**Kick-off: hot-swap 3.5-inch drive tray**

Data-centre technicians must change a server's disk from the cold aisle, without tools and with the rack running. We need a passive tray for this, 100,000 a year. It is a mid-priced product. Our enclosure works makes it. Assembly is by hand with a powered screwdriver, and no welding is available.

**Drives**
- 3.5-inch to SFF-8301: 101.6 ±0.25 wide, up to 147 long and 26.1 high.
- 2.5-inch to SFF-8201: 7 to 15 thick, up to 220 g. Its plug must lie within 0.6 mm of a 3.5-inch drive's.
- Drives are fitted on the bench with a screwdriver. A 2.5-inch drive must survive 20 g.

**Bay** (seen from the front, drive's base drawn up; mm)
- 108.5 wide, 26.9 high, side walls 4 thick. Guide ledges lie 17.5 below the drive's base.
- The right wall's front edge is 158 ahead of the seated drive's connector end. It is a steel lip 1 long. Behind it is a slot 9 long and 10.5 high, centred 11.65 below the drive's base.
- Two backplane lamps shine forward beside the drive's left side, 2.1 and 12.7 below its base. They must show at the front.

**Use**
- The connector takes 25 N over its last 5 mm. Plugging may take 20 N by hand at most.
- The release works at 12 N or less in its middle, but not at a 3 N brush anywhere.
- Once released, the grip comes out 15 mm by itself.
- A 25 N pull on a stuck tray does no damage.
- Shut, the tray stands at most 12 mm ahead of the lip. Empty, it weighs at most 160 g.

**Surroundings**
- Room air is 10 to 35 °C. Server fans draw it front to back. The drive gives off 10 W, and its air may warm by 15 K.
- Static must drain to the chassis before the connector touches.
- No opening in the front's radio screen may exceed 5 mm.
- Anything that can burn and weighs over 4 g is rated UL 94 V-0.

**Design reasoning**

**What the bay leaves for the tray**

I measure x forward from the drive's connector end and z up from the tray's underside, with the drive's base at z = 26.1. The widest drive is 101.85 mm and the bay 108.5, so each side has 3.3 mm for guide, screw heads, earth contact and play. I give the drive a room 102.2 wide and make the tray 107.9 wide.

One folded steel tray is the obvious frame. A 0.8 mm wall would leave over 2 mm a side to fill with formed guides, and the screw heads would stand out in that gap. I choose moulded rails 2.7 mm thick, lined with a 0.15 mm sprung steel shield. The rails sink the screw heads and carry their own spring bows. The shield does the earthing.

**Two drives, one plug**

A 3.5-inch drive is screwed straight between the rails. For a 2.5-inch drive a steel pan takes its place. The plug's position forces the small drive's base up to z = 26.1 too, facing away from the pan's floor. Screws through the floor therefore can't reach its base holes, so it must hang by its side holes.

Hanging it on one wall fails. At 20 g, 220 g weighs 43 N. Acting 35 mm from the wall, that gives 1,510 N mm on a strip 135 mm long and 0.6 thick, or about 186 MPa, which is about where soft sheet yields. So the drive lies against the left wall, and two 31 mm standoffs tie it to the right wall, 30.95 mm away. The price is a special standoff, bagged with each tray. The drive must not be run without them.

The pan is 0.6 mm galvanised steel and weighs about 85 g. At 0.8 mm it would add nearly 30 g and break the 160 g limit. Three M3 screws hold it in tapped collars, with 1.4 mm of thread. On the left none fits beside the small drive. That leaves the left wall one screw, far forward, so a lug at its rear enters a notch in the rail.

**Plugging by lever**

A plain handle would need the connector's full 25 N, over the 20 N allowed. A lever across the front, 82 mm from pivot to end, can use the slot in the bay's wall. Its claw swings behind the lip and draws the tray in. Two heels above and below the claw push on the lip's front to get it out.

With the lever open at 50 degrees, the heels meet the lip about 5.8 mm short of home, so the lever does all the plugging. The claw bears at most 10.5 mm from the pivot: 25 × 10.5 / 82 = 3.2 N at the lever's end, before friction.

The hard case is 25 N on a stuck tray: 25 × 82 / 9.7 = 211 N at the heels, and with the pull itself about 240 N at the pin. A 3 mm steel pin in double shear sees 17 MPa. In the bezel's roof the seat is 3.4 mm deep, and half the load gives 120 / (3 × 3.4) = 12 MPa.

This force must reach the drive, so the bezel and the right rail are one moulding, with a gusset between them. The left rail is separate. The shield's tabs stand out over 5 mm before folding and couldn't enter between two fixed rails.

**Holding it shut**

A snap tongue on the lever would save parts. In the 13.7 mm the button now fills, a tongue 1.2 thick bent by 1.4 mm strains 1.5 × 1.2 × 1.4 / 13.7² = 1.3% at every swap. I prefer a rocker button on its own pin, with a steel spring.

Its edge hooks 1 mm over the lever's catch and is raked 30 degrees, so the lever's pull draws it in. Pressed to its 12 degree stop, the edge clears by 0.4 mm. The spring gives about 1.4 N/mm and is pressed 4 mm at release: 5.7 N at 12.5 mm, or 6 N in the button's middle.

A torsion spring round the lever's pin then throws the lever out. It turns freely for 14 degrees until the heels touch: 82 × sin 14° = 20 mm at its end.

**Earth, radio and air**

Four side springs stand 0.84 mm proud of the rails. Even with all 0.6 mm of side play on one side they still touch, and they do so long before the plug. Behind the bezel a separate vent wall, also 0.15 mm stainless, has 83 holes of 4.5 mm. Five fingers on it touch the tray or chassis above, and sink into beds in the roof. The shield's two long outer lips press on its back.

Carrying off 10 W at 15 K takes 0.55 l/s. The lever's 36 vents of 4.2 mm square offer 635 mm² at its face, so air passes at about 0.9 m/s.

**Bringing the lamps forward**

Two 1.4 mm clear pipes lie in grooves in the left rail, closed in by the shield. They step down 4 mm to come out beside the button.

**Making 100,000 a year**

- Pan, shield and vent wall come from progressive dies. The hard 301 strip wants bend radii of four thicknesses, and six along the grain, where the shield's legs fold. Gaps in the pan's flange let the strip carry it.
- Bezel, left rail, lever and button are injection moulded in PC-ABS V0. All but the thin rail have 0.75 degree draft on their deep faces. The bezel needs a front slide and a side slide. The left rail needs none.
- The pipes are polycarbonate from a polished tool.
- The pins are cold headed, and only a knurl under the head is pressed.
- Springs are coiled on automatic machines. The M3 x 6 countersunk screws, with locking patch, are bought.

**Order of assembly**

1. Put the lever with its spring into the bezel and push in its pin from below. Then fit the button's spring, the button and its pin.
2. Snap the vent wall on from behind.
3. Slide the shield in from the left, held 1.5 mm back until its tabs are through the right rail, then push it forward.
4. Lay the pipes in the left rail, push the rail on, and fold the six tabs.
5. Set the pan in 3 mm behind its place, slide it forward so that the lug engages, and drive three screws. Stick on the label.

**Check against the brief**

- Bay: met. The tray is 107.9 wide and 26.7 high without its springs, and the claw reaches about 3 mm into the 4 mm wall.
- Drives: room met, 102.2 wide for at most 101.85. Plug's place: missed at worst. The small drive sits 0.4 mm to one side, 0.5 with the pan's play. A 3.5-inch drive of nominal width can itself lie 0.3 off centre the other way, which makes 0.8 against the 0.6 allowed. A means of centring that drive between the rails has to be worked out, and the model has none yet.
- 20 g with a small drive: to be tested. The lug has 0.1 mm of play each way.
- Plugging force: met, 3.2 N for the plug and roughly 7 N to snap the catch over the button. Lever travel: met, 5.8 mm against 5.
- Release: met, 6 N in the middle and 3.9 N at the outer edge. Near its inner edge it takes about 13 N.
- Grip: met, 20 mm.
- Stuck tray: to be tested. I estimate 27 MPa in the bezel, and 43 if the lever is forced against its open stop, where sharp corners bear more. The plastic yields at about 55.
- Front: met, 9.3 mm ahead of the lip. Mass: met, 135 g.
- Cooling: to be tested. A drive 26.1 mm high leaves the air far less room than the lever's grille does.
- Static: met with the pan. With a 3.5-inch drive, contact between drive and shield is to be tested.
- Radio openings: missed. The mesh is 4.5 mm, but the claw needs a notch of 6 × 10.1, and a slit of about 1.3 mm runs up beside each shield leg. The gaps between the fingers are 13.4 mm long. Between each leg and the bay's wall, 3 mm of plastic and play is bridged only by the side springs, 4 mm high. Before release the vent wall needs contacts to the chassis or the next tray at most 5 mm apart, along all four edges, and a steel pocket round the claw's path. The pocket has only 1 mm before the longest drive, and more fingers will drag more as the tray slides in, so both have to be worked out. The model still has only the five fingers and no pocket.
- Lamps: carried to the front; brightness to be tested.
- Fire rating: met if the PC-ABS grade holds V-0 at 0.9 mm, the thickness of the bows. The pipes weigh under 1 g each.
- Tool-free swap, no welding: met. Cost: not costed.

design.py (build123d, millimetres) builds the pieces and their assembly, and ends with product, the parts list, where each made piece names the folder of its shop programs. Its other words: bodies: what moves as one, the first standing still; joins: how the copies of a body hold; joints: a tree, each at 0 in the pose drawn; after: joints that move first; holds_by: the pair that keeps a setting, or hand, or load; flexible: thin and springy; stops: copies that meet at the end of a range; springs: their two ends; order: each copy with the way it comes from, and how far; show: about six seconds of the product at work; stands: false if it is held, hung or bolted down; mounted: what a wall, door or bench holds; set: formed after fitting; part_of: the larger machine; yearly: how many are made in a year; spec: the ratings, loads, sizes and flows of such a product; tools: tool points with their payload.

FILE: design.py
"""Hot-swap tray for a 3.5-inch bay, with a pan for a 2.5-inch drive. It slides in toward -x."""
from math import acos, atan2, degrees, hypot, radians, sin, tan

from build123d import *


HEIGHT = 26.7
DRAFT = 0.75
PLAY = 0.2

# Room of a 3.5-inch drive (SFF-8301): x = 0 is its connector end, and its base lies at BASE_Z, clear of the shield's folds
DRIVE_L, BASE_Z = 147, 26.1
ROOM_W = 101.6 + 0.6
SIDE_HOLES, HOLE_Z = (28.5, 70.1, 130.1), BASE_Z - 6.35
CLEAR_D, SEAT_D = 3.8, 6.6  # with the pan left out, these take a 3.5-inch drive's 6-32 UNC tray screws with undercut heads of 6

# Frame screws, ISO 7046 M3 x 6, in tapped collars of the pan; there is none beside the 2.5-inch drive
THREAD_D, THREAD_PITCH, SCREW_L, HEAD_D, HEAD_RIM = 3, 0.5, 6, 5.5, 0.4
HEAD_SINK = (SEAT_D - HEAD_D) / 2 - HEAD_RIM
COLLAR_H = 0.8
SCREWS = [(SIDE_HOLES[2], -1), (SIDE_HOLES[0], 1), (SIDE_HOLES[2], 1)]  # place and side

# Pan
PAN_T, PAN_R, PAN_W = 0.6, 0.6, ROOM_W - PLAY
PAN_X, PAN_Z, PAN_TOP, PAN_CORNER = (2.4, 137.8), 8.6, 26, 3
# A 2.5-inch drive (SFF-8201) is held by its four M3 side holes, base toward the web: against the near wall, and to the far wall
# through two steel male-female standoffs M3 x 31 + 3, 5 across flats, which are bagged with its screws. It then shares the
# 3.5-inch drive's end and base, and its side within 0.4, so it plugs straight into the backplane (SFF-8223, SFF-8323)
SMALL_ACROSS, SMALL_ALONG = 61.72, 76.6
SEAT_HOLES = [(x, BASE_Z - 3) for x in (14, 14 + SMALL_ALONG)]  # in both walls
SEAT_HOLE_D, SEAT_SINK_D, SEAT_CONE = 3.3, 4.8, 120  # for thin countersunk drive screws
ROW_Y, FLOOR_HOLE_D, FLOOR_HOLES_X = 27.2, 3.6, (6.2, 20.6, 34.6, 68.2, 82.8, 97.2)  # spare holes
SMALL_Y = ROW_Y - SMALL_ACROSS / 2
FLOOR_HOLES = [(x, y) for x in FLOOR_HOLES_X for y in (ROW_Y, ROW_Y - SMALL_ACROSS)]
RIB = (27.3, 9, 52, 4, 0.8)  # an emboss: middle, length, width, corner, depth
STEP = (9.5, 10, 44, 2, 1)  # it stops short of the rear edge, as an emboss needs flat metal all round
STEP_HOLE = (7.4, 3.8)
FLANGE_RUN, FLANGE_W = [(90, PAN_R), 5], 96.6
NOTCH_Y, NOTCH_W = 39, 8  # gaps in the flange, where the strip carries the pan
WALL_HOLE, WALL_HOLE_D = (8.5, 16.7), 4
# The near wall carries the drive and has one screw, so a lug at its rear end slides into a notch of the rail
LUG_X, LUG_Z, LUG_W, LUG_RELIEF, LUG_LEAD, LUG_RUN = 4.7, 18.7, 4, 0.8, 0.5, [(90, PAN_R), 1]
LABEL, LABEL_AT = (9, 39.5, 0.1), (44.8, 0.5)

# Rails; the bay is 0.3 wider on each side, and its guides press the bows in by 0.2
SHIELD_T = 0.15
RAIL_Y, RAIL_T = ROOM_W / 2 + SHIELD_T, 2.7
SIDE_Y = RAIL_Y + RAIL_T
RAIL_X, RAIL_Z, RAIL_TOP = 2.5, 8.9, 26.5
TIP_L, TIP_RISE, TIP_DROP = 16, 2.4, 0.5
BOWS_X, BOW_R, BOW_T, BOW_PROUD, BOW_ARC = (32, 131.5), 27, 0.9, 0.5, 46
FAR_BOWS_X, GUSSET_L = (BOWS_X[0], 100), 16  # the far rail is solid behind the lever, and braced down to the sill
NOTCH_L, NOTCH_H, NOTCH_ANGLE = 26, 1.5, 30
TABS_X, TAB_Z, TAB_WINDOW = (20.5, 79.5, 138.5), 17.4, (7.5, 3.5)
LEDGE_T, OVERBEND = 1.9, 13  # the ledge falls away by the tab's springback
TONGUES_X, TONGUE_Z, TONGUE_WINDOW = (49.3, 118), 18, (12, 4.8)
BEAM_X, BEAM_Z, BEAM_L, BEAM_W, BEAM_T, BEAM_PROUD, SLIT = 96, 18.6, 17, 5, 0.9, 0.5, 1
NOSE_X, NOSE_Z, NOSE_STEP, NOSE_SLIT_Z, NOSE_SLIT_L = 160.3, 5.4, 0.2, 22.4, 3
TENON_Z, TENON_H, TENON_L = 17.4, 5.2, 1.5  # the bezel's tenon in the near rail

# Light pipes
PIPE_D, GROOVE = 1.4, 1.6
PIPES_Z, PIPE_BEND_X, PIPE_R, PIPE_DROP = (13.4, 24), 148, 8, 4  # run inside the rail

# Bezel
BEZEL_X, BACK_T, BLEND_R = 151, 2, 1  # the blend between back wall and rail
BACK_X = BEZEL_X + BACK_T
ROOF_X, ROOF_T, SILL_X, SILL_TOP, CORNER_R = 164.5, 1.6, 162.5, 2.8, 5
RECESS_L, RECESS_W, RECESS_DEPTH = 10.3, 5.5, 0.55
AIR_Y, POSTS = (-41, 42.6), [(-26, 5), (5, 1.5), (35, 2.5)]  # the back wall's opening, and its posts: middle, width
STOP_Y, STOP_T, OVERTRAVEL = -24.2, 1.2, 0.6
PADS_Z = (6.35, 23.2)  # top of the pads on the sill and underside of those under the roof, which seat the pins

# Shield; a run is the lengths and the bends (angle, inside radius) along a formed strip
SHIELD_R, LEG_R, LANCE_GAP = 4 * SHIELD_T, 6 * SHIELD_T, 0.5  # the legs fold along the grain
FOLD, LEG_FOLD = SHIELD_R + SHIELD_T, LEG_R + SHIELD_T
WEB_X, OPENING_X, OPENING_W, LEAD_IN = (5, 149.6), 132.5, 81, 6
LEG_Z = 10.2
LIPS_W, LIP_L, LIP_FREE = 88, 1.2, 5  # the lips between the slots spring against the vent wall
FINGERS_Y, SLOT_X, SLOT_W, SLOT_R = [18.4 * i for i in range(-2, 3)], 140.6, 6, 1.5
# The two outer lips are long, so that they earth the vent wall wherever the shield lies in its play
END_LIP_W, END_LIP_L, END_LIP_FREE = (LIPS_W - SLOT_W) / 2 - FINGERS_Y[-1], 6.5, 10
TONGUE_W, TONGUE_ROOT, TONGUE_SLOT = 4, -9.6, 15  # the long root behind the rail
TONGUE_RUN = [0.4, (10, SHIELD_R), 4.2, (50, SHIELD_R), 1.2, (-78, 2.8), 3.8]
TAB_W, TAB_ROOT, TAB_SLOT = TAB_WINDOW[1] - PLAY, -1.8, 6.6
TAB_RUN = [(90, SHIELD_R), LEDGE_T - 2 * SHIELD_R, (-90, SHIELD_R), 3.2]

# Vent wall. It carries the fingers and is a piece of its own, as a fold across the web's slots would bend them too
WALL_X, WALL_W = BEZEL_X - 0.05 - SHIELD_T, 101  # its back and its width
WALL_Z = (FOLD + SHIELD_T, HEIGHT - FOLD - SHIELD_T)
FINGER_W, FINGER_TIP_R, FINGER_RUN = 5, 1, [SHIELD_T, (-84, SHIELD_R), 6.6, (-36, 0.8), 1]
# The next tray's fingers land on the foot, whose edge snaps into a groove under the sill
FOOT_L, FOOT_GROOVE = 8.5, (1.2, 0.9)
FOOT_RUN = [SHIELD_T, (90, SHIELD_R), FOOT_L, (90, SHIELD_R), SHIELD_T]
MESH_D, MESH_PITCH, MESH_AT, MESH_ROWS, MESH_COLUMNS = 4.5, 5, (sum(AIR_Y) / 2, 5.1), 5, 17
MESH = [(MESH_AT[0] + (c - (MESH_COLUMNS - 1 - r % 2) / 2) * MESH_PITCH, MESH_AT[1] + r * MESH_PITCH * sin(radians(60)))
        for r in range(MESH_ROWS) for c in range(MESH_COLUMNS - r % 2)]

# Lever, about its pivot
PIVOT = (158, 46.8)
LEVER_Z, LEVER_TOP, FLANGE_T, FACE_T = 6.3, 25, 1.7, 2.8
MID_Z = (LEVER_Z + LEVER_TOP) / 2
CREST, FACE_R = (9.3, -39.1), 450
LEVER_TIP, LEVER_END, LEVER_BACK, BEVEL = -82, 3, 0.8, (2, 3.2)
VENT, VENT_PITCH, VENT_ROW, VENT_COLUMNS, BADGE_COLUMNS, BADGE_DEPTH = 4.2, 5.6, 5.5, 14, 3, 0.5
# The bay's wall ends level with the pivot in a steel lip, with a slot 9 long behind it. Two heels meet the lip's front: they stop
# an open tray short of the plug and start the lever, let it spring out 14 degrees, and push the tray out. The claw draws it in
BAY_LIP = 1
HUB_R, HEEL_R, HEEL_ANGLE, OPEN, TOOTH_R, ROOT_R = 4.5, 11.2, 76, 50, 0.6, 2
CLAW_FRONT, CLAW_BACK = [(-BAY_LIP, 6.3), (-BAY_LIP, 10.6)], [(-2.8, 10.3), (-6.3, 6.8), (-3.5, 0)]
CLAW_Z, KNUCKLE_Z = (9.7, 19.2), (9.5, 21)
WELL_R, WELL_Z = 2.7, (12.6, 16.3)  # the spring's room in the hub, which the claw's root bridges
CLAW_WAY_X, CLAW_WAY_Y, CLAW_WAY_Z = DRIVE_L + 1, 44.5, (CLAW_Z[0] - 0.3, CLAW_Z[1] + 0.3)  # the opening that it swings back into
CATCH_H, CATCH_LAND, CATCH_RAMP, OVERLAP = 10, 0.6, 2.2, 1

# Button, about its pivot
ROCKER = (155.2, -31)
BUTTON_X, BUTTON_Y, PRESS = 9.8, (-18.4, -4.7), 12
SCOOP_Y, SCOOP_W, SCOOP_Z, SCOOP_DEPTH = -11.5, 11.2, (8.9, 10.7, 24), 1.2
HOOK_X, RAKE = 7.3, 30  # the hook's face is raked so that the lever's pull draws it in
INSIDE_X, EYE_R, TAIL_Y, SKIRT_Y, SKIRT_T = 6.5, 2.7, 5.8, -16.6, 1.3

# Pins: shank, length. They slide in from below, and only the knurl under the head is pressed
LEVER_PIN, BUTTON_PIN = (3, 24.7), (2.5, 23.5)
PIN_SINK, PIN_HEAD, PIN_CHAMFER, PIN_PLAY, KNURL = 2, (0.8, 0.9), 0.25, 0.05, (0.25, 3)  # head: rim, height; knurl: oversize, length

# Springs
COIL_Y, COIL_D, COIL_WIRE, COIL_TURNS, COIL_FREE, SPIGOT = -12.5, 4.5, 0.5, 6, 11, (3.2, 1.5)
COIL_L = ROCKER[0] + INSIDE_X - BACK_X
WIRE_D, WIND_R, WIND_PITCH, WIND_TURNS, WIND_Z, LEG_L, PRELOAD = 0.5, 2.05, 0.55, 5, WELL_Z[0] + 0.3, 12.5, 80

SLOPE = tan(radians(DRAFT))
UP = (Align.CENTER, Align.CENTER, Align.MIN)


def polar(r, angle):
    return Vector(r, 0).rotate(Axis.Z, angle)


def run_line(start, heading, run, t=0):
    """The middle line of a strip t thick that follows a run."""
    at, way = Vector(start), polar(1, heading)
    with BuildLine() as line:
        for step in run:
            edge = JernArc(at, way, step[1] + t / 2, step[0]) if isinstance(step, tuple) else Line(at, at + way * step)
            at, way = edge @ 1, edge % 1
    return line.wire()


def strip(start, heading, run, t=SHIELD_T):
    """The section of that strip."""
    with BuildSketch() as section:
        trace(run_line(start, heading, run, t).edges(), line_width=t)
    return section.sketch


def slab(x, z0, z1, way):
    """All that lies between two heights at x, drafted so that it narrows toward way (+1 or -1) along x."""
    with BuildPart() as wedge:
        with BuildSketch(Plane.XZ):
            lean = 30 * SLOPE * way
            Polygon((x - 30, z0 - lean), (x + 30, z0 + lean), (x + 30, z1 - lean), (x - 30, z1 + lean), align=None)
        extrude(amount=100, both=True)
    return wedge.part


def polygon(*points):
    with BuildSketch() as plan:
        Polygon(*points, align=None)
    return plan.sketch


def prism(plan, x, z0, z1, way):
    """A plan between two heights."""
    with BuildPart() as part:
        extrude(plan, amount=HEIGHT, both=True)
        add(slab(x, z0, z1, way), mode=Mode.INTERSECT)
    return part.part


def make_pan():
    wall, floor = PAN_TOP - PAN_Z - PAN_T - PAN_R, PAN_W - 2 * (PAN_T + PAN_R)
    with BuildPart() as pan:
        with BuildSketch(Plane.YZ.offset(PAN_X[0])):
            add(strip(((PAN_T - PAN_W) / 2, PAN_TOP), -90, [wall, (90, PAN_R), floor, (90, PAN_R), wall], PAN_T))
        extrude(amount=PAN_X[1] - PAN_X[0])
        for x, length, width, corner, depth in (RIB, STEP):
            for face, mode in ((PAN_Z, Mode.ADD), (PAN_Z + PAN_T, Mode.SUBTRACT)):
                with BuildSketch(Plane.XY.offset(face - depth)):
                    with Locations((x, SMALL_Y)):
                        RectangleRounded(length, width, corner)
                extrude(amount=depth, taper=-45, mode=mode)
        chamfer(pan.edges().group_by(Axis.Z)[-1].group_by(Axis.X)[0], PAN_CORNER)
        with BuildSketch(Plane.XZ):
            add(strip((PAN_X[1], PAN_Z + PAN_T / 2), 0, FLANGE_RUN, PAN_T))
        extrude(amount=FLANGE_W / 2, both=True)
        with BuildSketch():
            with Locations(*FLOOR_HOLES, STEP_HOLE):
                Circle(FLOOR_HOLE_D / 2)
            with Locations((PAN_X[1], NOTCH_Y), (PAN_X[1], -NOTCH_Y)):
                Rectangle(NOTCH_W, NOTCH_W, align=(Align.MIN, Align.CENTER))
        extrude(amount=HEIGHT, mode=Mode.SUBTRACT)
        with BuildSketch(Plane.XZ):
            with Locations(WALL_HOLE):
                Circle(WALL_HOLE_D / 2)
        extrude(amount=PAN_W, both=True, mode=Mode.SUBTRACT)
        with BuildSketch(Plane.XZ):
            with Locations((LUG_X, LUG_Z)):
                Rectangle(LUG_X, LUG_W + 2 * LUG_RELIEF, align=(Align.MAX, Align.CENTER))
        extrude(amount=PAN_W, mode=Mode.SUBTRACT)
        with BuildSketch(Plane.XY.offset(LUG_Z)):
            add(strip((LUG_X, (PAN_T - PAN_W) / 2), 180, LUG_RUN, PAN_T))
        extrude(amount=LUG_W / 2, both=True)
        with Locations([Plane((x, s * PAN_W / 2, HOLE_Z), z_dir=(0, -s, 0)) for x, s in SCREWS]):
            Cylinder((THREAD_D + PAN_T) / 2, PAN_T + COLLAR_H, align=UP)
            Hole(THREAD_D / 2, PAN_T + COLLAR_H)
        with Locations([Plane((x, s * PAN_W / 2, z), z_dir=(0, s, 0)) for x, z in SEAT_HOLES for s in (-1, 1)]):
            CounterSinkHole(SEAT_HOLE_D / 2, SEAT_SINK_D / 2, PAN_T, SEAT_CONE)
    return pan.part


def make_shield(folded=True):
    """Web and legs. The six tabs stand straight out until the rails are on."""
    leg_y, web_z = RAIL_Y - SHIELD_T / 2, HEIGHT - SHIELD_T / 2
    out, rise, (angle, radius), flat = TAB_RUN
    tab = TAB_RUN if folded else [out, rise + radians(-angle) * (radius + SHIELD_T / 2) + flat]
    lances = [(TONGUES_X, TONGUE_ROOT, TONGUE_Z, TONGUE_W, TONGUE_SLOT, TONGUE_RUN), (TABS_X, TAB_ROOT, TAB_Z, TAB_W, TAB_SLOT, tab)]
    with BuildPart() as shield:
        with BuildSketch(Plane.YZ.offset(WEB_X[0])):
            add(strip((0, web_z), 0, [RAIL_Y - LEG_FOLD, (-90, LEG_R), HEIGHT - LEG_FOLD - LEG_Z]))
        extrude(amount=WEB_X[1] - WEB_X[0])
        with BuildSketch(Plane.XZ):
            with Locations([(x, HOLE_Z) for x in SIDE_HOLES]):
                Circle(CLEAR_D / 2)
            with Locations(WALL_HOLE):
                Circle(WALL_HOLE_D / 2)
            for places, root, z, width, slot, _ in lances:
                with Locations([(x + root, z) for x in places]):
                    Rectangle(slot, width + 2 * LANCE_GAP, align=(Align.MIN, Align.CENTER))
        extrude(amount=-SIDE_Y, mode=Mode.SUBTRACT)
        for places, root, z, width, _, run in lances:
            with BuildSketch(Plane.XY.offset(z)):
                with Locations([(x + root, leg_y) for x in places]):
                    add(strip((0, 0), 0, run))
            extrude(amount=width / 2, both=True)
        mirror(about=Plane.XZ)
        with BuildSketch(Plane.XZ):
            add(strip((WEB_X[1], web_z), 0, [WALL_X - FOLD - WEB_X[1], (-90, SHIELD_R), LIP_L]))
        extrude(amount=LIPS_W / 2, both=True)
        with BuildSketch(Plane.YZ.offset(WALL_X)):
            with Locations((0, HEIGHT - FOLD)), GridLocations(LIPS_W - END_LIP_W, 0, 2, 1):
                Rectangle(END_LIP_W, END_LIP_L, align=(Align.CENTER, Align.MAX))
        extrude(amount=-SHIELD_T)
        # opening of the web, and the slots behind the fingers
        with BuildSketch(Plane.XY.offset(HEIGHT)) as opening:
            half = OPENING_W / 2
            edge = [(WEB_X[0], half + LEAD_IN), (WEB_X[0] + LEAD_IN, half), (OPENING_X, half)]
            Polygon(*[(x, -y) for x, y in edge], *edge[::-1], align=None)
            with Locations([(SLOT_X, y) for y in FINGERS_Y]):
                Rectangle(BEZEL_X - SLOT_X, SLOT_W, align=(Align.MIN, Align.CENTER))
            fillet(opening.vertices().filter_by_position(Axis.X, WEB_X[0] + 1, SLOT_X + 1), SLOT_R)
        extrude(amount=-HEIGHT, mode=Mode.SUBTRACT)
        add(claw_way(), mode=Mode.SUBTRACT)
    return shield.part


def make_vent_wall():
    mid = WALL_X + SHIELD_T / 2
    with BuildPart() as wall:
        with BuildSketch(Plane.YZ.offset(WALL_X)):
            with Locations((0, WALL_Z[0])):
                Rectangle(WALL_W, WALL_Z[1] - WALL_Z[0], align=(Align.CENTER, Align.MIN))
            with Locations(MESH):
                Circle(MESH_D / 2, mode=Mode.SUBTRACT)
        extrude(amount=SHIELD_T)
        with BuildSketch(*[Plane.XZ.offset(y) for y in FINGERS_Y]):
            add(strip((mid, WALL_Z[1]), 90, FINGER_RUN))
        extrude(amount=FINGER_W / 2, both=True)
        fillet(wall.edges().filter_by(lambda e: abs(e.length - SHIELD_T) < 1e-3).group_by(Axis.X)[-1], FINGER_TIP_R)
        with BuildSketch(Plane.XZ):
            add(strip((mid, WALL_Z[0]), -90, FOOT_RUN))
        extrude(amount=LIPS_W / 2, both=True)
        add(claw_way(), mode=Mode.SUBTRACT)
    return wall.part


def pipe_run(t=0):
    """A light pipe runs straight along the rail, then steps down to its place beside the button."""
    angle = degrees(acos(1 - PIPE_DROP / (2 * PIPE_R)))
    rest = NOSE_X + PLAY - PIPE_BEND_X - 2 * PIPE_R * sin(radians(angle))
    return [PIPE_BEND_X - RAIL_X, (-angle, PIPE_R - t / 2), (angle, PIPE_R - t / 2), rest]


def make_light_pipe():
    with BuildPart() as pipe:
        with BuildSketch(Plane.YZ):
            Circle(PIPE_D / 2)
        sweep(path=Plane.XZ * run_line((0, 0), 0, pipe_run()))
    return pipe.part


def tab_windows():
    """The windows in a rail. Each tab is folded round the nose of a ledge, which lets it be bent past square."""
    nose, end = TAB_ROOT + FOLD + 0.05, TAB_WINDOW[0] / 2
    crest = LEDGE_T - SHIELD_R + SHIELD_R / tan(radians(45 - OVERBEND / 2))
    with BuildSketch() as window:
        Polygon((-end, 0), (-end, -RAIL_T), (end, -RAIL_T), (end, (end - nose) * tan(radians(OVERBEND)) - crest), (nose, -crest), (nose, 0), align=None)
        fillet(window.vertices().sort_by_distance((nose, -crest))[0], SHIELD_R)
    with BuildPart() as windows:
        with BuildSketch(Plane.XY.offset(TAB_Z)):
            with Locations([(x, 0) for x in TABS_X]):
                add(window.sketch)
        extrude(amount=TAB_WINDOW[1] / 2, both=True)
    return windows.part


def rail(bows_x, root_depth):
    """What both rails share. The inner face is y = 0, the outer face looks toward -y."""
    bow_z = RAIL_Z - BOW_PROUD + BOW_R
    bow_slit = CenterArc((0, 0), BOW_R - BOW_T - SLIT / 2, -90 - BOW_ARC / 2, BOW_ARC)
    with BuildPart() as part:
        with BuildSketch(Plane.XZ) as outline:
            Polygon((RAIL_X, RAIL_Z + TIP_RISE), (RAIL_X + TIP_L, RAIL_Z), (BEZEL_X, RAIL_Z), (BEZEL_X, RAIL_TOP),
                    (RAIL_X + TIP_L, RAIL_TOP), (RAIL_X, RAIL_TOP - TIP_DROP), align=None)
            fillet(outline.vertices().group_by(Axis.X)[0], 1.2)
            with Locations([(x, RAIL_Z) for x in bows_x]):
                Trapezoid(NOTCH_L, NOTCH_H, NOTCH_ANGLE, align=(Align.CENTER, Align.MIN), mode=Mode.SUBTRACT)
            with BuildSketch(mode=Mode.PRIVATE) as bow:
                Circle(BOW_R)
                split(bisect_by=Plane.XZ.offset(bow_z - RAIL_Z - NOTCH_H - 1))
            with Locations([(x, bow_z) for x in bows_x]):
                add(bow.sketch)
        extrude(amount=RAIL_T)
        fillet(part.faces().sort_by(Axis.Y)[0].edges().filter_by_position(Axis.Z, RAIL_TOP - 1, HEIGHT), 0.5)
        with BuildSketch(Plane.XZ):
            with Locations([(x + TONGUE_ROOT, TONGUE_Z) for x in TONGUES_X]):
                Rectangle(-TONGUE_ROOT, TONGUE_WINDOW[1], align=(Align.MIN, Align.CENTER))  # room for the tongues' roots
        extrude(amount=root_depth, mode=Mode.SUBTRACT)
        with BuildSketch(Plane.XZ):
            with Locations([(x, TONGUE_Z) for x in TONGUES_X]):
                Rectangle(*TONGUE_WINDOW)
            with Locations([(x, bow_z) for x in bows_x]):
                SlotArc(bow_slit, SLIT)
        extrude(amount=RAIL_T, mode=Mode.SUBTRACT)
        add(tab_windows(), mode=Mode.SUBTRACT)
        with Locations(Plane.XZ.offset(RAIL_T)), Locations([(x, HOLE_Z) for x in SIDE_HOLES]):
            CounterSinkHole(CLEAR_D / 2, SEAT_D / 2, RAIL_T, 90)
    return part.part

def make_button_rail():
    """The near rail: its nose closes the bezel's side and carries the light pipes to the front."""
    with BuildPart() as part:
        add(rail(BOWS_X, GROOVE))
        # thin arched beam that bears on the bay's wall
        for depth, mode in ((RAIL_T, Mode.ADD), (RAIL_T - BEAM_T, Mode.SUBTRACT)):
            with BuildSketch(Plane.XY.offset(BEAM_Z)):
                with BuildLine():
                    arch = SagittaArc((BEAM_X + BEAM_L / 2, -depth), (BEAM_X - BEAM_L / 2, -depth), BEAM_PROUD)
                    Polyline(arch @ 1, (BEAM_X - BEAM_L / 2, 0), (BEAM_X + BEAM_L / 2, 0), arch @ 0)
                make_face()
            extrude(amount=BEAM_W / 2, both=True, mode=mode)
        with BuildSketch(Plane.XY.offset(NOSE_Z)) as nose:
            with Locations((BEZEL_X, 0)):
                Rectangle(NOSE_X - BEZEL_X, RAIL_T - NOSE_STEP, align=(Align.MIN, Align.MAX))
            fillet(nose.vertices().group_by(Axis.X)[-1].sort_by(Axis.Y)[0], 0.8)
        extrude(amount=HEIGHT - ROOF_T - 0.05 - NOSE_Z)
        with BuildSketch(Plane.XZ):
            with Locations((BEAM_X, BEAM_Z)), GridLocations(0, BEAM_W + SLIT, 1, 2):
                Rectangle(BEAM_L, SLIT)
            with Locations((NOSE_X, NOSE_SLIT_Z)):
                SlotOverall(2 * NOSE_SLIT_L, SLIT)
        extrude(amount=RAIL_T + BEAM_PROUD, mode=Mode.SUBTRACT)
        with BuildSketch(Plane.XZ):
            with Locations([(RAIL_X, z) for z in PIPES_Z]):
                add(strip((0, 0), 0, pipe_run(GROOVE), GROOVE))
            with Locations((BEZEL_X + 0.05, TENON_Z)):
                Rectangle(BACK_T, TENON_H + 0.1, align=(Align.MIN, Align.CENTER))  # mortise
            with Locations((RAIL_X, LUG_Z)):
                Trapezoid(LUG_W + PLAY + 2 * LUG_LEAD, LUG_LEAD, 45, rotation=-90, align=(Align.CENTER, Align.MIN))
                Rectangle(WEB_X[0] - RAIL_X, LUG_W + PLAY, align=(Align.MIN, Align.CENTER))  # notch for the pan's lug
        extrude(amount=GROOVE, mode=Mode.SUBTRACT)
    return part.part


def bezel_room():
    """The room between the bezel's roof and sill, which widens toward the front, less the pads round the two pins."""
    with BuildPart() as room:
        add(slab(BEZEL_X, SILL_TOP, HEIGHT - ROOF_T, -1))
        with BuildSketch():
            for (x, y), r in ((PIVOT, HUB_R - PLAY), (ROCKER, EYE_R + 0.1)):
                with Locations((x, y)):
                    Circle(r)
                Polygon((x, y - r), (x, y + r), (BEZEL_X, y + r + PLAY), (BEZEL_X, y - r - PLAY), align=None)
        extrude(amount=HEIGHT, mode=Mode.SUBTRACT)
        add(slab(BEZEL_X, *PADS_Z, -1))
    return room.part


def drive_side():
    """The room behind the bezel and inside its rail, drafted toward the sill."""
    with BuildPart() as room:
        with BuildSketch(Plane.XY.offset(HEIGHT)):
            with Locations((BEZEL_X, RAIL_Y)):
                RectangleRounded(2 * BEZEL_X, 2 * BEZEL_X, BLEND_R, align=Align.MAX)
        extrude(amount=-HEIGHT, taper=-DRAFT)
    return room.part


def claw_way():
    """The open lever's claw lies back in this opening, short of a 3.5-inch drive."""
    back, out = CLAW_WAY_X, SIDE_Y + 1
    return prism(polygon((back, CLAW_WAY_Y), (PIVOT[0], CLAW_WAY_Y), (PIVOT[0], out), (back, out)), WALL_X, *CLAW_WAY_Z, -1)


def make_bezel():
    """Bezel and far rail are one moulding, so that the lever's force crosses no joint."""
    stop = HEEL_ANGLE + OPEN
    inside = HEIGHT - ROOF_T - SILL_TOP
    with BuildPart() as bezel:
        for front, z, top in ((ROOF_X, MID_Z, HEIGHT), (SILL_X, SHIELD_T, MID_Z)):
            with BuildSketch(Plane.XY.offset(z)) as plate:
                with Locations((BEZEL_X, 0)):
                    Rectangle(front - BEZEL_X, 2 * SIDE_Y, align=(Align.MIN, Align.CENTER))
                fillet(plate.vertices().group_by(Axis.X)[-1], CORNER_R)
            extrude(amount=top - z)
        fillet(bezel.edges().group_by(Axis.Z)[0], SHIELD_R)
        fillet(bezel.edges().group_by(Axis.Z)[-1].filter_by_position(Axis.X, BEZEL_X + 1, ROOF_X), 0.5)
        add(bezel_room(), mode=Mode.SUBTRACT)
        # back wall, open to the air but for three posts; tenon, shut lever's stop and spring's spigot
        with BuildSketch(Plane.YZ.offset(BEZEL_X)):
            for y0, y1 in ((-RAIL_Y, AIR_Y[0]), *[(y - w / 2, y + w / 2) for y, w in POSTS], (AIR_Y[1], RAIL_Y)):
                with Locations((y0, SILL_TOP - 0.1)):
                    Rectangle(y1 - y0, inside + 0.2, align=Align.MIN)
            with Locations((-RAIL_Y, TENON_Z)):
                Rectangle(2 * TENON_L, TENON_H)
        extrude(amount=BACK_T)
        with BuildSketch(Plane.YZ.offset(BACK_X)):
            with Locations((STOP_Y, SILL_TOP + inside / 2)):
                Rectangle(STOP_T, inside + 0.6)
        extrude(amount=PIVOT[0] + LEVER_BACK - OVERTRAVEL - BACK_X, taper=DRAFT)
        with BuildSketch(Plane.YZ.offset(BACK_X)):
            with Locations((ROCKER[1] + COIL_Y, MID_Z)):
                Circle(SPIGOT[0] / 2)
        extrude(amount=SPIGOT[1], taper=5)
        # far side wall: the open lever's heels stop on its slanted front
        with BuildSketch(Plane.XY.offset(SILL_TOP - 0.1)):
            inner, outer = (polar(r, stop) + PIVOT for r in (HUB_R + 1, (SIDE_Y - PIVOT[1]) / sin(radians(stop))))
            Polygon(inner, outer, (BEZEL_X, SIDE_Y), (BEZEL_X, inner.Y - 3), align=None)
        extrude(amount=inside + 0.2)
        add(Pos(Y=RAIL_Y) * rail(FAR_BOWS_X, RAIL_T).mirror(Plane.XZ))
        with BuildSketch(Plane.XZ.offset(-SIDE_Y)):
            Polygon((BEZEL_X - GUSSET_L, RAIL_Z), (BEZEL_X + 1, 1), (BEZEL_X + 1, RAIL_Z), align=None)
        extrude(amount=RAIL_T)
        with Locations((BEZEL_X, RAIL_Y, SILL_TOP)):
            Box(2 * BLEND_R, 2 * BLEND_R, RAIL_TOP - SILL_TOP, align=UP)
        add(drive_side(), mode=Mode.SUBTRACT)
        add(claw_way(), mode=Mode.SUBTRACT)
        # beds that the fingers flatten into, and the groove for the vent wall's foot
        with Locations([(BEZEL_X, y, HEIGHT) for y in FINGERS_Y]):
            Box(RECESS_L, RECESS_W, RECESS_DEPTH, align=(Align.MIN, Align.CENTER, Align.MAX), mode=Mode.SUBTRACT)
        with Locations((WALL_X + FOLD + FOOT_L + FOOT_GROOVE[0] / 2, 0, SHIELD_T)):
            Box(FOOT_GROOVE[0], LIPS_W + 2 * PLAY, FOOT_GROOVE[1], align=UP, mode=Mode.SUBTRACT)
        for at, (d, length) in ((PIVOT, LEVER_PIN), (ROCKER, BUTTON_PIN)):
            with Locations(Location((*at, 0), (180, 0, 0))):
                CounterBoreHole((d + PIN_PLAY) / 2, d / 2 + PIN_HEAD[0] + 0.1, PIN_SINK, PIN_SINK + length + PLAY)
    return bezel.part


def face_x(y):
    """Where the lever's bowed face lies."""
    return CREST[0] - FACE_R + (FACE_R ** 2 - (y - CREST[1]) ** 2) ** 0.5


def lever_plan(depth, start, end, *behind):
    """An outline whose front lies depth behind the lever's face from y = start to end, closed through the points behind."""
    with BuildSketch() as plan:
        with BuildLine():
            bow = ThreePointArc([(face_x(y) - depth, y) for y in (start, (start + end) / 2, end)])
            Polyline(bow @ 1, *behind, bow @ 0)
        make_face()
    return plan.sketch


HEEL = polar(HEEL_R, HEEL_ANGLE)
# The tip of the catch, which lies behind the button's hook
CATCH = (ROCKER[0] + HOOK_X - OVERLAP * tan(radians(RAKE)) - 0.1 - PIVOT[0], ROCKER[1] + BUTTON_Y[1] - OVERLAP - PIVOT[1])
VENTS = [(CREST[1] + (c - (VENT_COLUMNS - 1) / 2) * VENT_PITCH, MID_Z + r * VENT_ROW)
         for r in (-1, 0, 1) for c in range(VENT_COLUMNS - BADGE_COLUMNS * (r < 1))]


def lever_openings():
    """What is open toward the lever's front: the vents, and the gap between the heels before the claw."""
    front = CREST[0] + 0.1
    with BuildPart() as openings:
        with BuildSketch(Plane.YZ.offset(front)):
            with Locations(VENTS):
                Rectangle(VENT, VENT)
        extrude(amount=HUB_R - 1 - front, taper=DRAFT)
        with BuildSketch(mode=Mode.PRIVATE) as gap:
            Polygon((front, LEVER_END - 0.1), (front, HEEL_R + 1), (-BAY_LIP, HEEL_R + 1), CLAW_FRONT[0], (HUB_R, LEVER_END), align=None)
            fillet(gap.vertices().sort_by_distance(CLAW_FRONT[0])[0], ROOT_R)
        add(prism(gap.sketch, 0, *CLAW_Z, -1))
    return openings.part


def make_lever():
    bevel_y = LEVER_TIP + BEVEL[1]
    badge_end = VENTS[-1][0] + VENT / 2
    badge_start = badge_end - VENT - (BADGE_COLUMNS - 1) * VENT_PITCH
    with BuildPart() as lever:
        with BuildSketch(mode=Mode.PRIVATE) as plan:
            add(lever_plan(0, bevel_y, LEVER_END, HEEL, polar(HUB_R + 0.1, HEEL_ANGLE), (0, HUB_R - 0.1), (0.3 - HUB_R, -1.5), (LEVER_BACK, -25),
                           (LEVER_BACK, LEVER_TIP + 0.1), (CATCH[0] - CATCH_LAND, LEVER_TIP), (face_x(bevel_y) - BEVEL[0], LEVER_TIP)))
            fillet(plan.vertices().sort_by(Axis.Y)[-1], TOOTH_R)
            Circle(HUB_R - 0.1)
        add(prism(plan.sketch, CREST[0], LEVER_Z, LEVER_TOP, -1))
        front = lever.faces().filter_by(GeomType.CYLINDER).sort_by(SortBy.AREA)[-1]
        fillet(front.edges().sort_by(SortBy.LENGTH)[-2:], 0.5)
        with BuildSketch(mode=Mode.PRIVATE) as claw:
            Polygon((0, 0), (HUB_R, LEVER_END), *CLAW_FRONT, *CLAW_BACK, align=None)
            fillet(claw.vertices().sort_by_distance(CLAW_FRONT[0])[0], ROOT_R)
            fillet(claw.vertices().sort_by(Axis.Y)[-2:], TOOTH_R)
        add(prism(claw.sketch, 0, *CLAW_Z, -1))
        # hollow back: between the flanges, between the knuckles, and round the spring
        for end, z0, z1 in ((-8, LEVER_Z + FLANGE_T, LEVER_TOP - FLANGE_T), (-3, *KNUCKLE_Z)):
            add(prism(lever_plan(FACE_T, bevel_y, end, (-HEEL_R, end + 0.3), (-HEEL_R, bevel_y - 1)), CREST[0], z0, z1, 1), mode=Mode.SUBTRACT)
        well = lever_plan(FACE_T, -8, -WELL_R, (WELL_R, WELL_R / 2), (WELL_R / 2, WELL_R), (-HEEL_R, WELL_R + PLAY), (-HEEL_R, -8))
        add(prism(well, 0, *WELL_Z, 1), mode=Mode.SUBTRACT)
        # the upper knuckle passes under the roof's pad
        relief = polygon((HUB_R + 0.1, -HUB_R - PLAY), (HUB_R + 0.1, HEEL_R), (-HEEL_R, HEEL_R), (-HEEL_R, -HUB_R - 1))
        add(prism(relief, 0, PADS_Z[1] - 0.1, HEIGHT, 1), mode=Mode.SUBTRACT)
        add(lever_openings(), mode=Mode.SUBTRACT)
        with BuildSketch(Plane.XY.offset(MID_Z)):
            x, y = CATCH
            root, heel = LEVER_TIP + 1, x - CATCH_LAND - CATCH_RAMP
            Polygon((x, y), (x + (root - y) * tan(radians(RAKE)), root), (heel, root), (heel, LEVER_TIP + 0.1), (x - CATCH_LAND, y), align=None)
        extrude(amount=CATCH_H / 2, both=True)
        with BuildSketch(Plane.XY.offset(MID_Z - VENT_ROW - VENT / 2)):
            add(lever_plan(BADGE_DEPTH, badge_start, badge_end, (CREST[0] + 1, badge_end), (CREST[0] + 1, badge_start)))
        extrude(amount=VENT_ROW + VENT, mode=Mode.SUBTRACT)
        Cylinder((LEVER_PIN[0] + PLAY) / 2, HEIGHT, align=UP, mode=Mode.SUBTRACT)
    return lever.part


FLANK = [(HOOK_X, BUTTON_Y[1]), (EYE_R + 0.1, BUTTON_Y[1] + 0.1), (EYE_R + 0.1, 0.6), (0, TAIL_Y)]  # the button's side toward the lever


def make_button():
    """A rocker: pressing its face swings its hook off the lever's catch. Its two back edges are its stops."""
    back, (left, right) = BACK_X - ROCKER[0], BUTTON_Y
    knee = Vector(back, back * tan(radians(PRESS / 2)))
    toe = (knee.X + (knee.Y - SKIRT_Y) * tan(radians(PRESS)), SKIRT_Y)
    hook = [(x, right + (x - HOOK_X) / tan(radians(RAKE))) for x in (INSIDE_X, BUTTON_X)]
    with BuildPart() as button:
        with BuildSketch(mode=Mode.PRIVATE) as plan:
            Polygon(knee, toe, (BUTTON_X, left), (BUTTON_X, right - 0.6), (BUTTON_X - 1, right), *FLANK, (back, TAIL_Y - 0.1), align=None)
            fillet(plan.vertices().sort_by(Axis.Y)[0], 1)
            Circle(EYE_R)
        add(prism(plan.sketch, BUTTON_X, LEVER_Z, LEVER_TOP, -1))
        hollow = polygon((INSIDE_X, SKIRT_Y + SKIRT_T), *hook, (BUTTON_X, TAIL_Y + 1), (-HUB_R, TAIL_Y + 1), (-HUB_R, SKIRT_Y + SKIRT_T - PLAY))
        add(prism(hollow, INSIDE_X, LEVER_Z + FLANGE_T, PADS_Z[1] - FLANGE_T, 1), mode=Mode.SUBTRACT)
        # its back passes under the roof's pad
        relief = polygon((HUB_R, left), (HUB_R, TAIL_Y + 1), (-HUB_R, TAIL_Y + 1), (-HUB_R, left))
        add(prism(relief, 0, PADS_Z[1] - 0.1, HEIGHT, 1), mode=Mode.SUBTRACT)
        with BuildSketch(Plane.XZ.offset(-SCOOP_Y)):
            Polygon((BUTTON_X, SCOOP_Z[0]), (BUTTON_X, SCOOP_Z[2]), (BUTTON_X - SCOOP_DEPTH, SCOOP_Z[1]), align=None)
        extrude(amount=SCOOP_W / 2, both=True, mode=Mode.SUBTRACT)
        with BuildSketch(Plane.YZ.offset(INSIDE_X)):
            with Locations((COIL_Y, MID_Z)):
                Circle(SPIGOT[0] / 2)
        extrude(amount=-SPIGOT[1], taper=5)
        Cylinder((BUTTON_PIN[0] + PLAY) / 2, HEIGHT, align=UP, mode=Mode.SUBTRACT)
    return button.part


def pin_profile(d, length):
    """Half a pin's section as (r, z). The head stands on z = 0, the shank points down."""
    r, knurl, head, top = d / 2, (d + KNURL[0]) / 2, d / 2 + PIN_HEAD[0], PIN_HEAD[1]
    return [(0, -length), (r - PIN_CHAMFER, -length), (r, PIN_CHAMFER - length), (r, -KNURL[1] - PLAY), (knurl, -KNURL[1]), (knurl, 0),
            (head, 0), (head, top - PIN_CHAMFER), (head - PIN_CHAMFER, top), (0, top)]


def pin(d, length):
    # the knurl is drawn plain, at its crests
    with BuildPart() as part:
        with BuildSketch(Plane.XZ):
            Polygon(*pin_profile(d, length), align=None)
        revolve()
    return part.part


def make_lever_pin():
    return pin(*LEVER_PIN)


def make_button_pin():
    return pin(*BUTTON_PIN)


def make_button_spring():
    with BuildPart() as spring:
        with BuildSketch():
            Circle(COIL_D / 2)
            Circle(COIL_D / 2 - COIL_WIRE, mode=Mode.SUBTRACT)
        extrude(amount=COIL_L)
    return spring.part


def leg_splay(reach):
    """The angle from -y at which a leg of the lever spring ends reach to the side of the pin."""
    return degrees(atan2(LEG_L, WIND_R) - acos(reach / hypot(LEG_L, WIND_R)))


# The lower leg presses on the back of the lever's face, the upper one on a post of the bezel
SPLAY = (leg_splay(face_x(-LEG_L + 1) - FACE_T - WIRE_D / 2), leg_splay(PIVOT[0] - BACK_X - WIRE_D / 2))
WIND_ANGLE = 360 * WIND_TURNS + 180 - sum(SPLAY)
WIND_H = WIND_PITCH * WIND_ANGLE / 360
LEG_ROOTS = (polar(WIND_R, SPLAY[0]), polar(WIND_R, 180 - SPLAY[1]) + (0, 0, WIND_H))
LEG_TIPS = (LEG_ROOTS[0] + polar(LEG_L, SPLAY[0] - 90), LEG_ROOTS[1] + polar(LEG_L, -90 - SPLAY[1]))


def make_lever_spring():
    # torsion spring; its close coils are drawn as a ring
    with BuildPart() as spring:
        with BuildSketch(Plane.XZ):
            with Locations((WIND_R, WIND_H / 2)):
                Rectangle(WIRE_D + 0.02, WIND_H + WIRE_D + 0.02)
        revolve()
        for root, tip in zip(LEG_ROOTS, LEG_TIPS):
            with Locations(Plane(root, z_dir=tip - root)):
                Cylinder(WIRE_D / 2, LEG_L, align=UP)
    return spring.part


def make_screw():
    """The head's top is z = 0."""
    head = HEAD_RIM + (HEAD_D - THREAD_D) / 2
    with BuildPart() as screw:
        with BuildSketch(Plane.XZ):
            Polygon((0, 0), (0, -SCREW_L), (THREAD_D / 2, -SCREW_L), (THREAD_D / 2, -head), (HEAD_D / 2, -HEAD_RIM), (HEAD_D / 2, 0), align=None)
        revolve()
        with BuildSketch(Plane.XZ, Plane.YZ):
            Polygon((-1.6, 0), (-0.5, -1.8), (0.5, -1.8), (1.6, 0), align=None)
        extrude(amount=0.3, both=True, mode=Mode.SUBTRACT)
    return screw.part


def make_label():
    with BuildPart() as label:
        with BuildSketch():
            RectangleRounded(*LABEL[:2], 0.5)
        extrude(amount=LABEL[2])
    return label.part


if __name__ == "__main__":
    pipe, screw = make_light_pipe(), make_screw()
    assembly = Compound(children=[
        Location((0, 0, 0)) * make_pan(),  # Pan-1
        Location((0, 0, 0)) * make_shield(),  # Shield-1
        Location((0, 0, 0)) * make_vent_wall(),  # Vent wall-1
        Location((0, 0, 0)) * make_bezel(),  # Bezel-1
        Location((0, -RAIL_Y, 0)) * make_button_rail(),  # Button rail-1
        *[Location((RAIL_X, -RAIL_Y - GROOVE / 2, z)) * pipe for z in PIPES_Z],  # Light pipe
        Location((*PIVOT, 0)) * make_lever(),  # Lever-1
        Location((*PIVOT, WIND_Z)) * make_lever_spring(),  # Lever spring-1
        Location((*PIVOT, PIN_SINK), (180, 0, 0)) * make_lever_pin(),  # Lever pin-1
        Location((*ROCKER, 0)) * make_button(),  # Button-1
        Location((BACK_X, ROCKER[1] + COIL_Y, MID_Z), (0, 90, 0)) * make_button_spring(),  # Button spring-1
        Location((*ROCKER, PIN_SINK), (180, 0, 0)) * make_button_pin(),  # Button pin-1
        *[Location((x, s * (SIDE_Y - HEAD_SINK), HOLE_Z), (-90 * s, 0, 0)) * screw for x, s in SCREWS],  # Frame screw
        Location((*LABEL_AT, PAN_Z + PAN_T)) * make_label(),  # Label-1
    ])

BLACK = {"material": "PC-ABS V0", "finish": "#2b2d2b plastic"}
SHUT = -degrees(OVERTRAVEL / (PIVOT[1] - STOP_Y))
SPRING_STRIP = {"material": "stainless spring steel 301", "finish": "stainless steel"}
product = {
    "name": "Hot-swap 3.5-inch drive tray",
    "yearly": 100000,
    "part_of": "server",
    "stands": False,
    "mounted": ["Button rail-1", "Bezel-1"],  # the rails slide in the bay, and only the claw locks them there
    "pieces": {
        "Pan": {"folder": "pan", "material": "galvanised steel DX51D", "finish": "zinc steel",
                "threads": [{"male": False, "d": THREAD_D, "pitch": THREAD_PITCH, "from": [x, s * PAN_W / 2, HOLE_Z],
                             "to": [x, s * (PAN_W / 2 - PAN_T - COLLAR_H), HOLE_Z]} for x, s in SCREWS]},
        "Shield": {"folder": "shield", **SPRING_STRIP, "set": True},
        "Vent wall": {"folder": "vent_wall", **SPRING_STRIP},
        "Bezel": {"folder": "bezel", **BLACK},
        "Button rail": {"folder": "button_rail", **BLACK},
        "Lever": {"folder": "lever", **BLACK},
        "Button": {"folder": "button", "material": "PC-ABS V0", "finish": "#74454f plastic"},
        "Light pipe": {"folder": "light_pipe", "material": "PC", "finish": "clear"},
        "Lever pin": {"folder": "lever_pin", "material": "bolt steel 23MnB4", "finish": "zinc steel"},
        "Button pin": {"folder": "button_pin", "material": "cold-heading steel C10C", "finish": "zinc steel"},
        "Lever spring": {"folder": "lever_spring", "material": "stainless spring steel 301", "finish": "stainless steel", "flexible": True},
        "Button spring": {"folder": "button_spring", "material": "stainless steel 304", "finish": "stainless steel"},
        "Label": {"folder": "label", "material": "PET", "finish": "white plastic"},
        "Frame screw": {"bought": "countersunk screw ISO 7046 M3 x 6, cross recess, with locking patch", "material": "steel", "finish": "nickel", "grams": 0.4,
                        "threads": [{"male": True, "d": THREAD_D, "pitch": THREAD_PITCH, "from": [0, 0, -2], "to": [0, 0, -SCREW_L]}]},
    },
    "bodies": {"frame": ["Pan-1"], "lever": ["Lever-1"], "button": ["Button-1"]},
    "joins": [["Lever pin-1", "Bezel-1", "press"], ["Button pin-1", "Bezel-1", "press"], ["Label-1", "Pan-1", "glue"],
              ["Vent wall-1", "Bezel-1", "snap"],
              ["Shield-1", "Button rail-1", "stake"], ["Shield-1", "Bezel-1", "stake"]],

    "joints": [
        {"name": "latch", "type": "hinge", "on": "frame", "moves": "button", "at": [*ROCKER, MID_Z], "axis": [0, 0, -1], "range": [0, PRESS]},
        {"name": "lever", "type": "hinge", "on": "frame", "moves": "lever", "at": [*PIVOT, MID_Z], "axis": [0, 0, 1], "range": [SHUT, OPEN],
         "after": {"latch": PRESS}, "holds_by": ["Button-1", "Lever-1"]},
    ],
    "stops": [{"joint": "latch", "at": 0, "between": ["Button-1", "Bezel-1"]}, {"joint": "latch", "at": PRESS, "between": ["Button-1", "Bezel-1"]},
              {"joint": "lever", "at": SHUT, "between": ["Lever-1", "Bezel-1"]}, {"joint": "lever", "at": OPEN, "between": ["Lever-1", "Bezel-1"]}],
    "springs": [
        {"copy": "Button spring-1", "from": ["frame", [BACK_X, ROCKER[1] + COIL_Y, MID_Z]], "to": ["button", [BACK_X + COIL_L, ROCKER[1] + COIL_Y, MID_Z]]},
        {"copy": "Lever spring-1", "from": ["frame", list(LEG_TIPS[1] + (*PIVOT, WIND_Z))], "to": ["lever", list(LEG_TIPS[0] + (*PIVOT, WIND_Z))]},
    ],
    "order": [
        {"put": ["Bezel-1"]},
        {"group": "sprung lever", "steps": [{"put": ["Lever-1"]}, {"put": ["Lever spring-1"], "from": [-1, 0, 0], "travel": 20}]},
        {"put": ["@sprung lever"], "from": [1, 0, 0], "travel": 25},
        {"put": ["Lever pin-1"], "from": [0, 0, -1], "travel": 30},
        {"put": ["Button spring-1"], "from": [1, 0, 0], "travel": 20},
        {"put": ["Button-1"], "path": [[0, -2, 0], [0.6, 0, 0], [0, -9, 0], [20, 0, 0]]},
        {"put": ["Button pin-1"], "from": [0, 0, -1], "travel": 30},
        {"put": ["Vent wall-1"], "from": [-1, 0, 0], "travel": 160},
        {"put": ["Shield-1"], "path": [[0, -0.5, 0], [-1.5, 0, 0], [0, -115, 0]]},  # held back, so that its lips pass the vent wall
        {"group": "lit rail", "steps": [{"put": ["Button rail-1"]}, {"put": ["Light pipe-1", "Light pipe-2"], "from": [0, 1, 0], "travel": 10}]},
        {"put": ["@lit rail"], "from": [0, -1, 0], "travel": 15},
        {"put": ["Pan-1"], "path": [[-3, 0, 0], [0, 0, -30]]},
        {"put": ["Frame screw-1"], "from": [0, -1, 0], "travel": 12},
        {"put": ["Frame screw-2", "Frame screw-3"], "from": [0, 1, 0], "travel": 12},
        {"put": ["Label-1"], "from": [0, 0, 1], "travel": 25},
    ],
    "show": [{"move": {"latch": PRESS}, "seconds": 0.8}, {"move": {"lever": 20}, "seconds": 0.4}, {"move": {"latch": 0}, "seconds": 0.4},
             {"move": {"lever": OPEN}, "seconds": 1.4}, {"move": {"lever": 5}, "seconds": 1.6},
             {"move": {"latch": PRESS}, "seconds": 0.4}, {"move": {"lever": 0}, "seconds": 0.5}, {"move": {"latch": 0}, "seconds": 0.4}],
    "spec": {
        "size": [165, 112, 27.4],
        "grams": 135,
        "mates": [["Pan-1", "holes 76.6"], ["Shield-1", "drive 3.5 bay"]],  # a 2.5-inch drive's side holes, or a 3.5-inch drive in the pan's place
        "loads": [{"on": "Lever-1", "newtons": 25, "way": [1, 0, 0]}, {"joint": "lever", "newtons": 25}],
        "swap": {"pull": [1, 0, 0], "grip": "Lever-1", "release": "latch", "tools": False},
        "air": {"in": [1, 0, 0], "watts": 10, "rise": 15},  # the drive's heat; the tray has none
    },
}
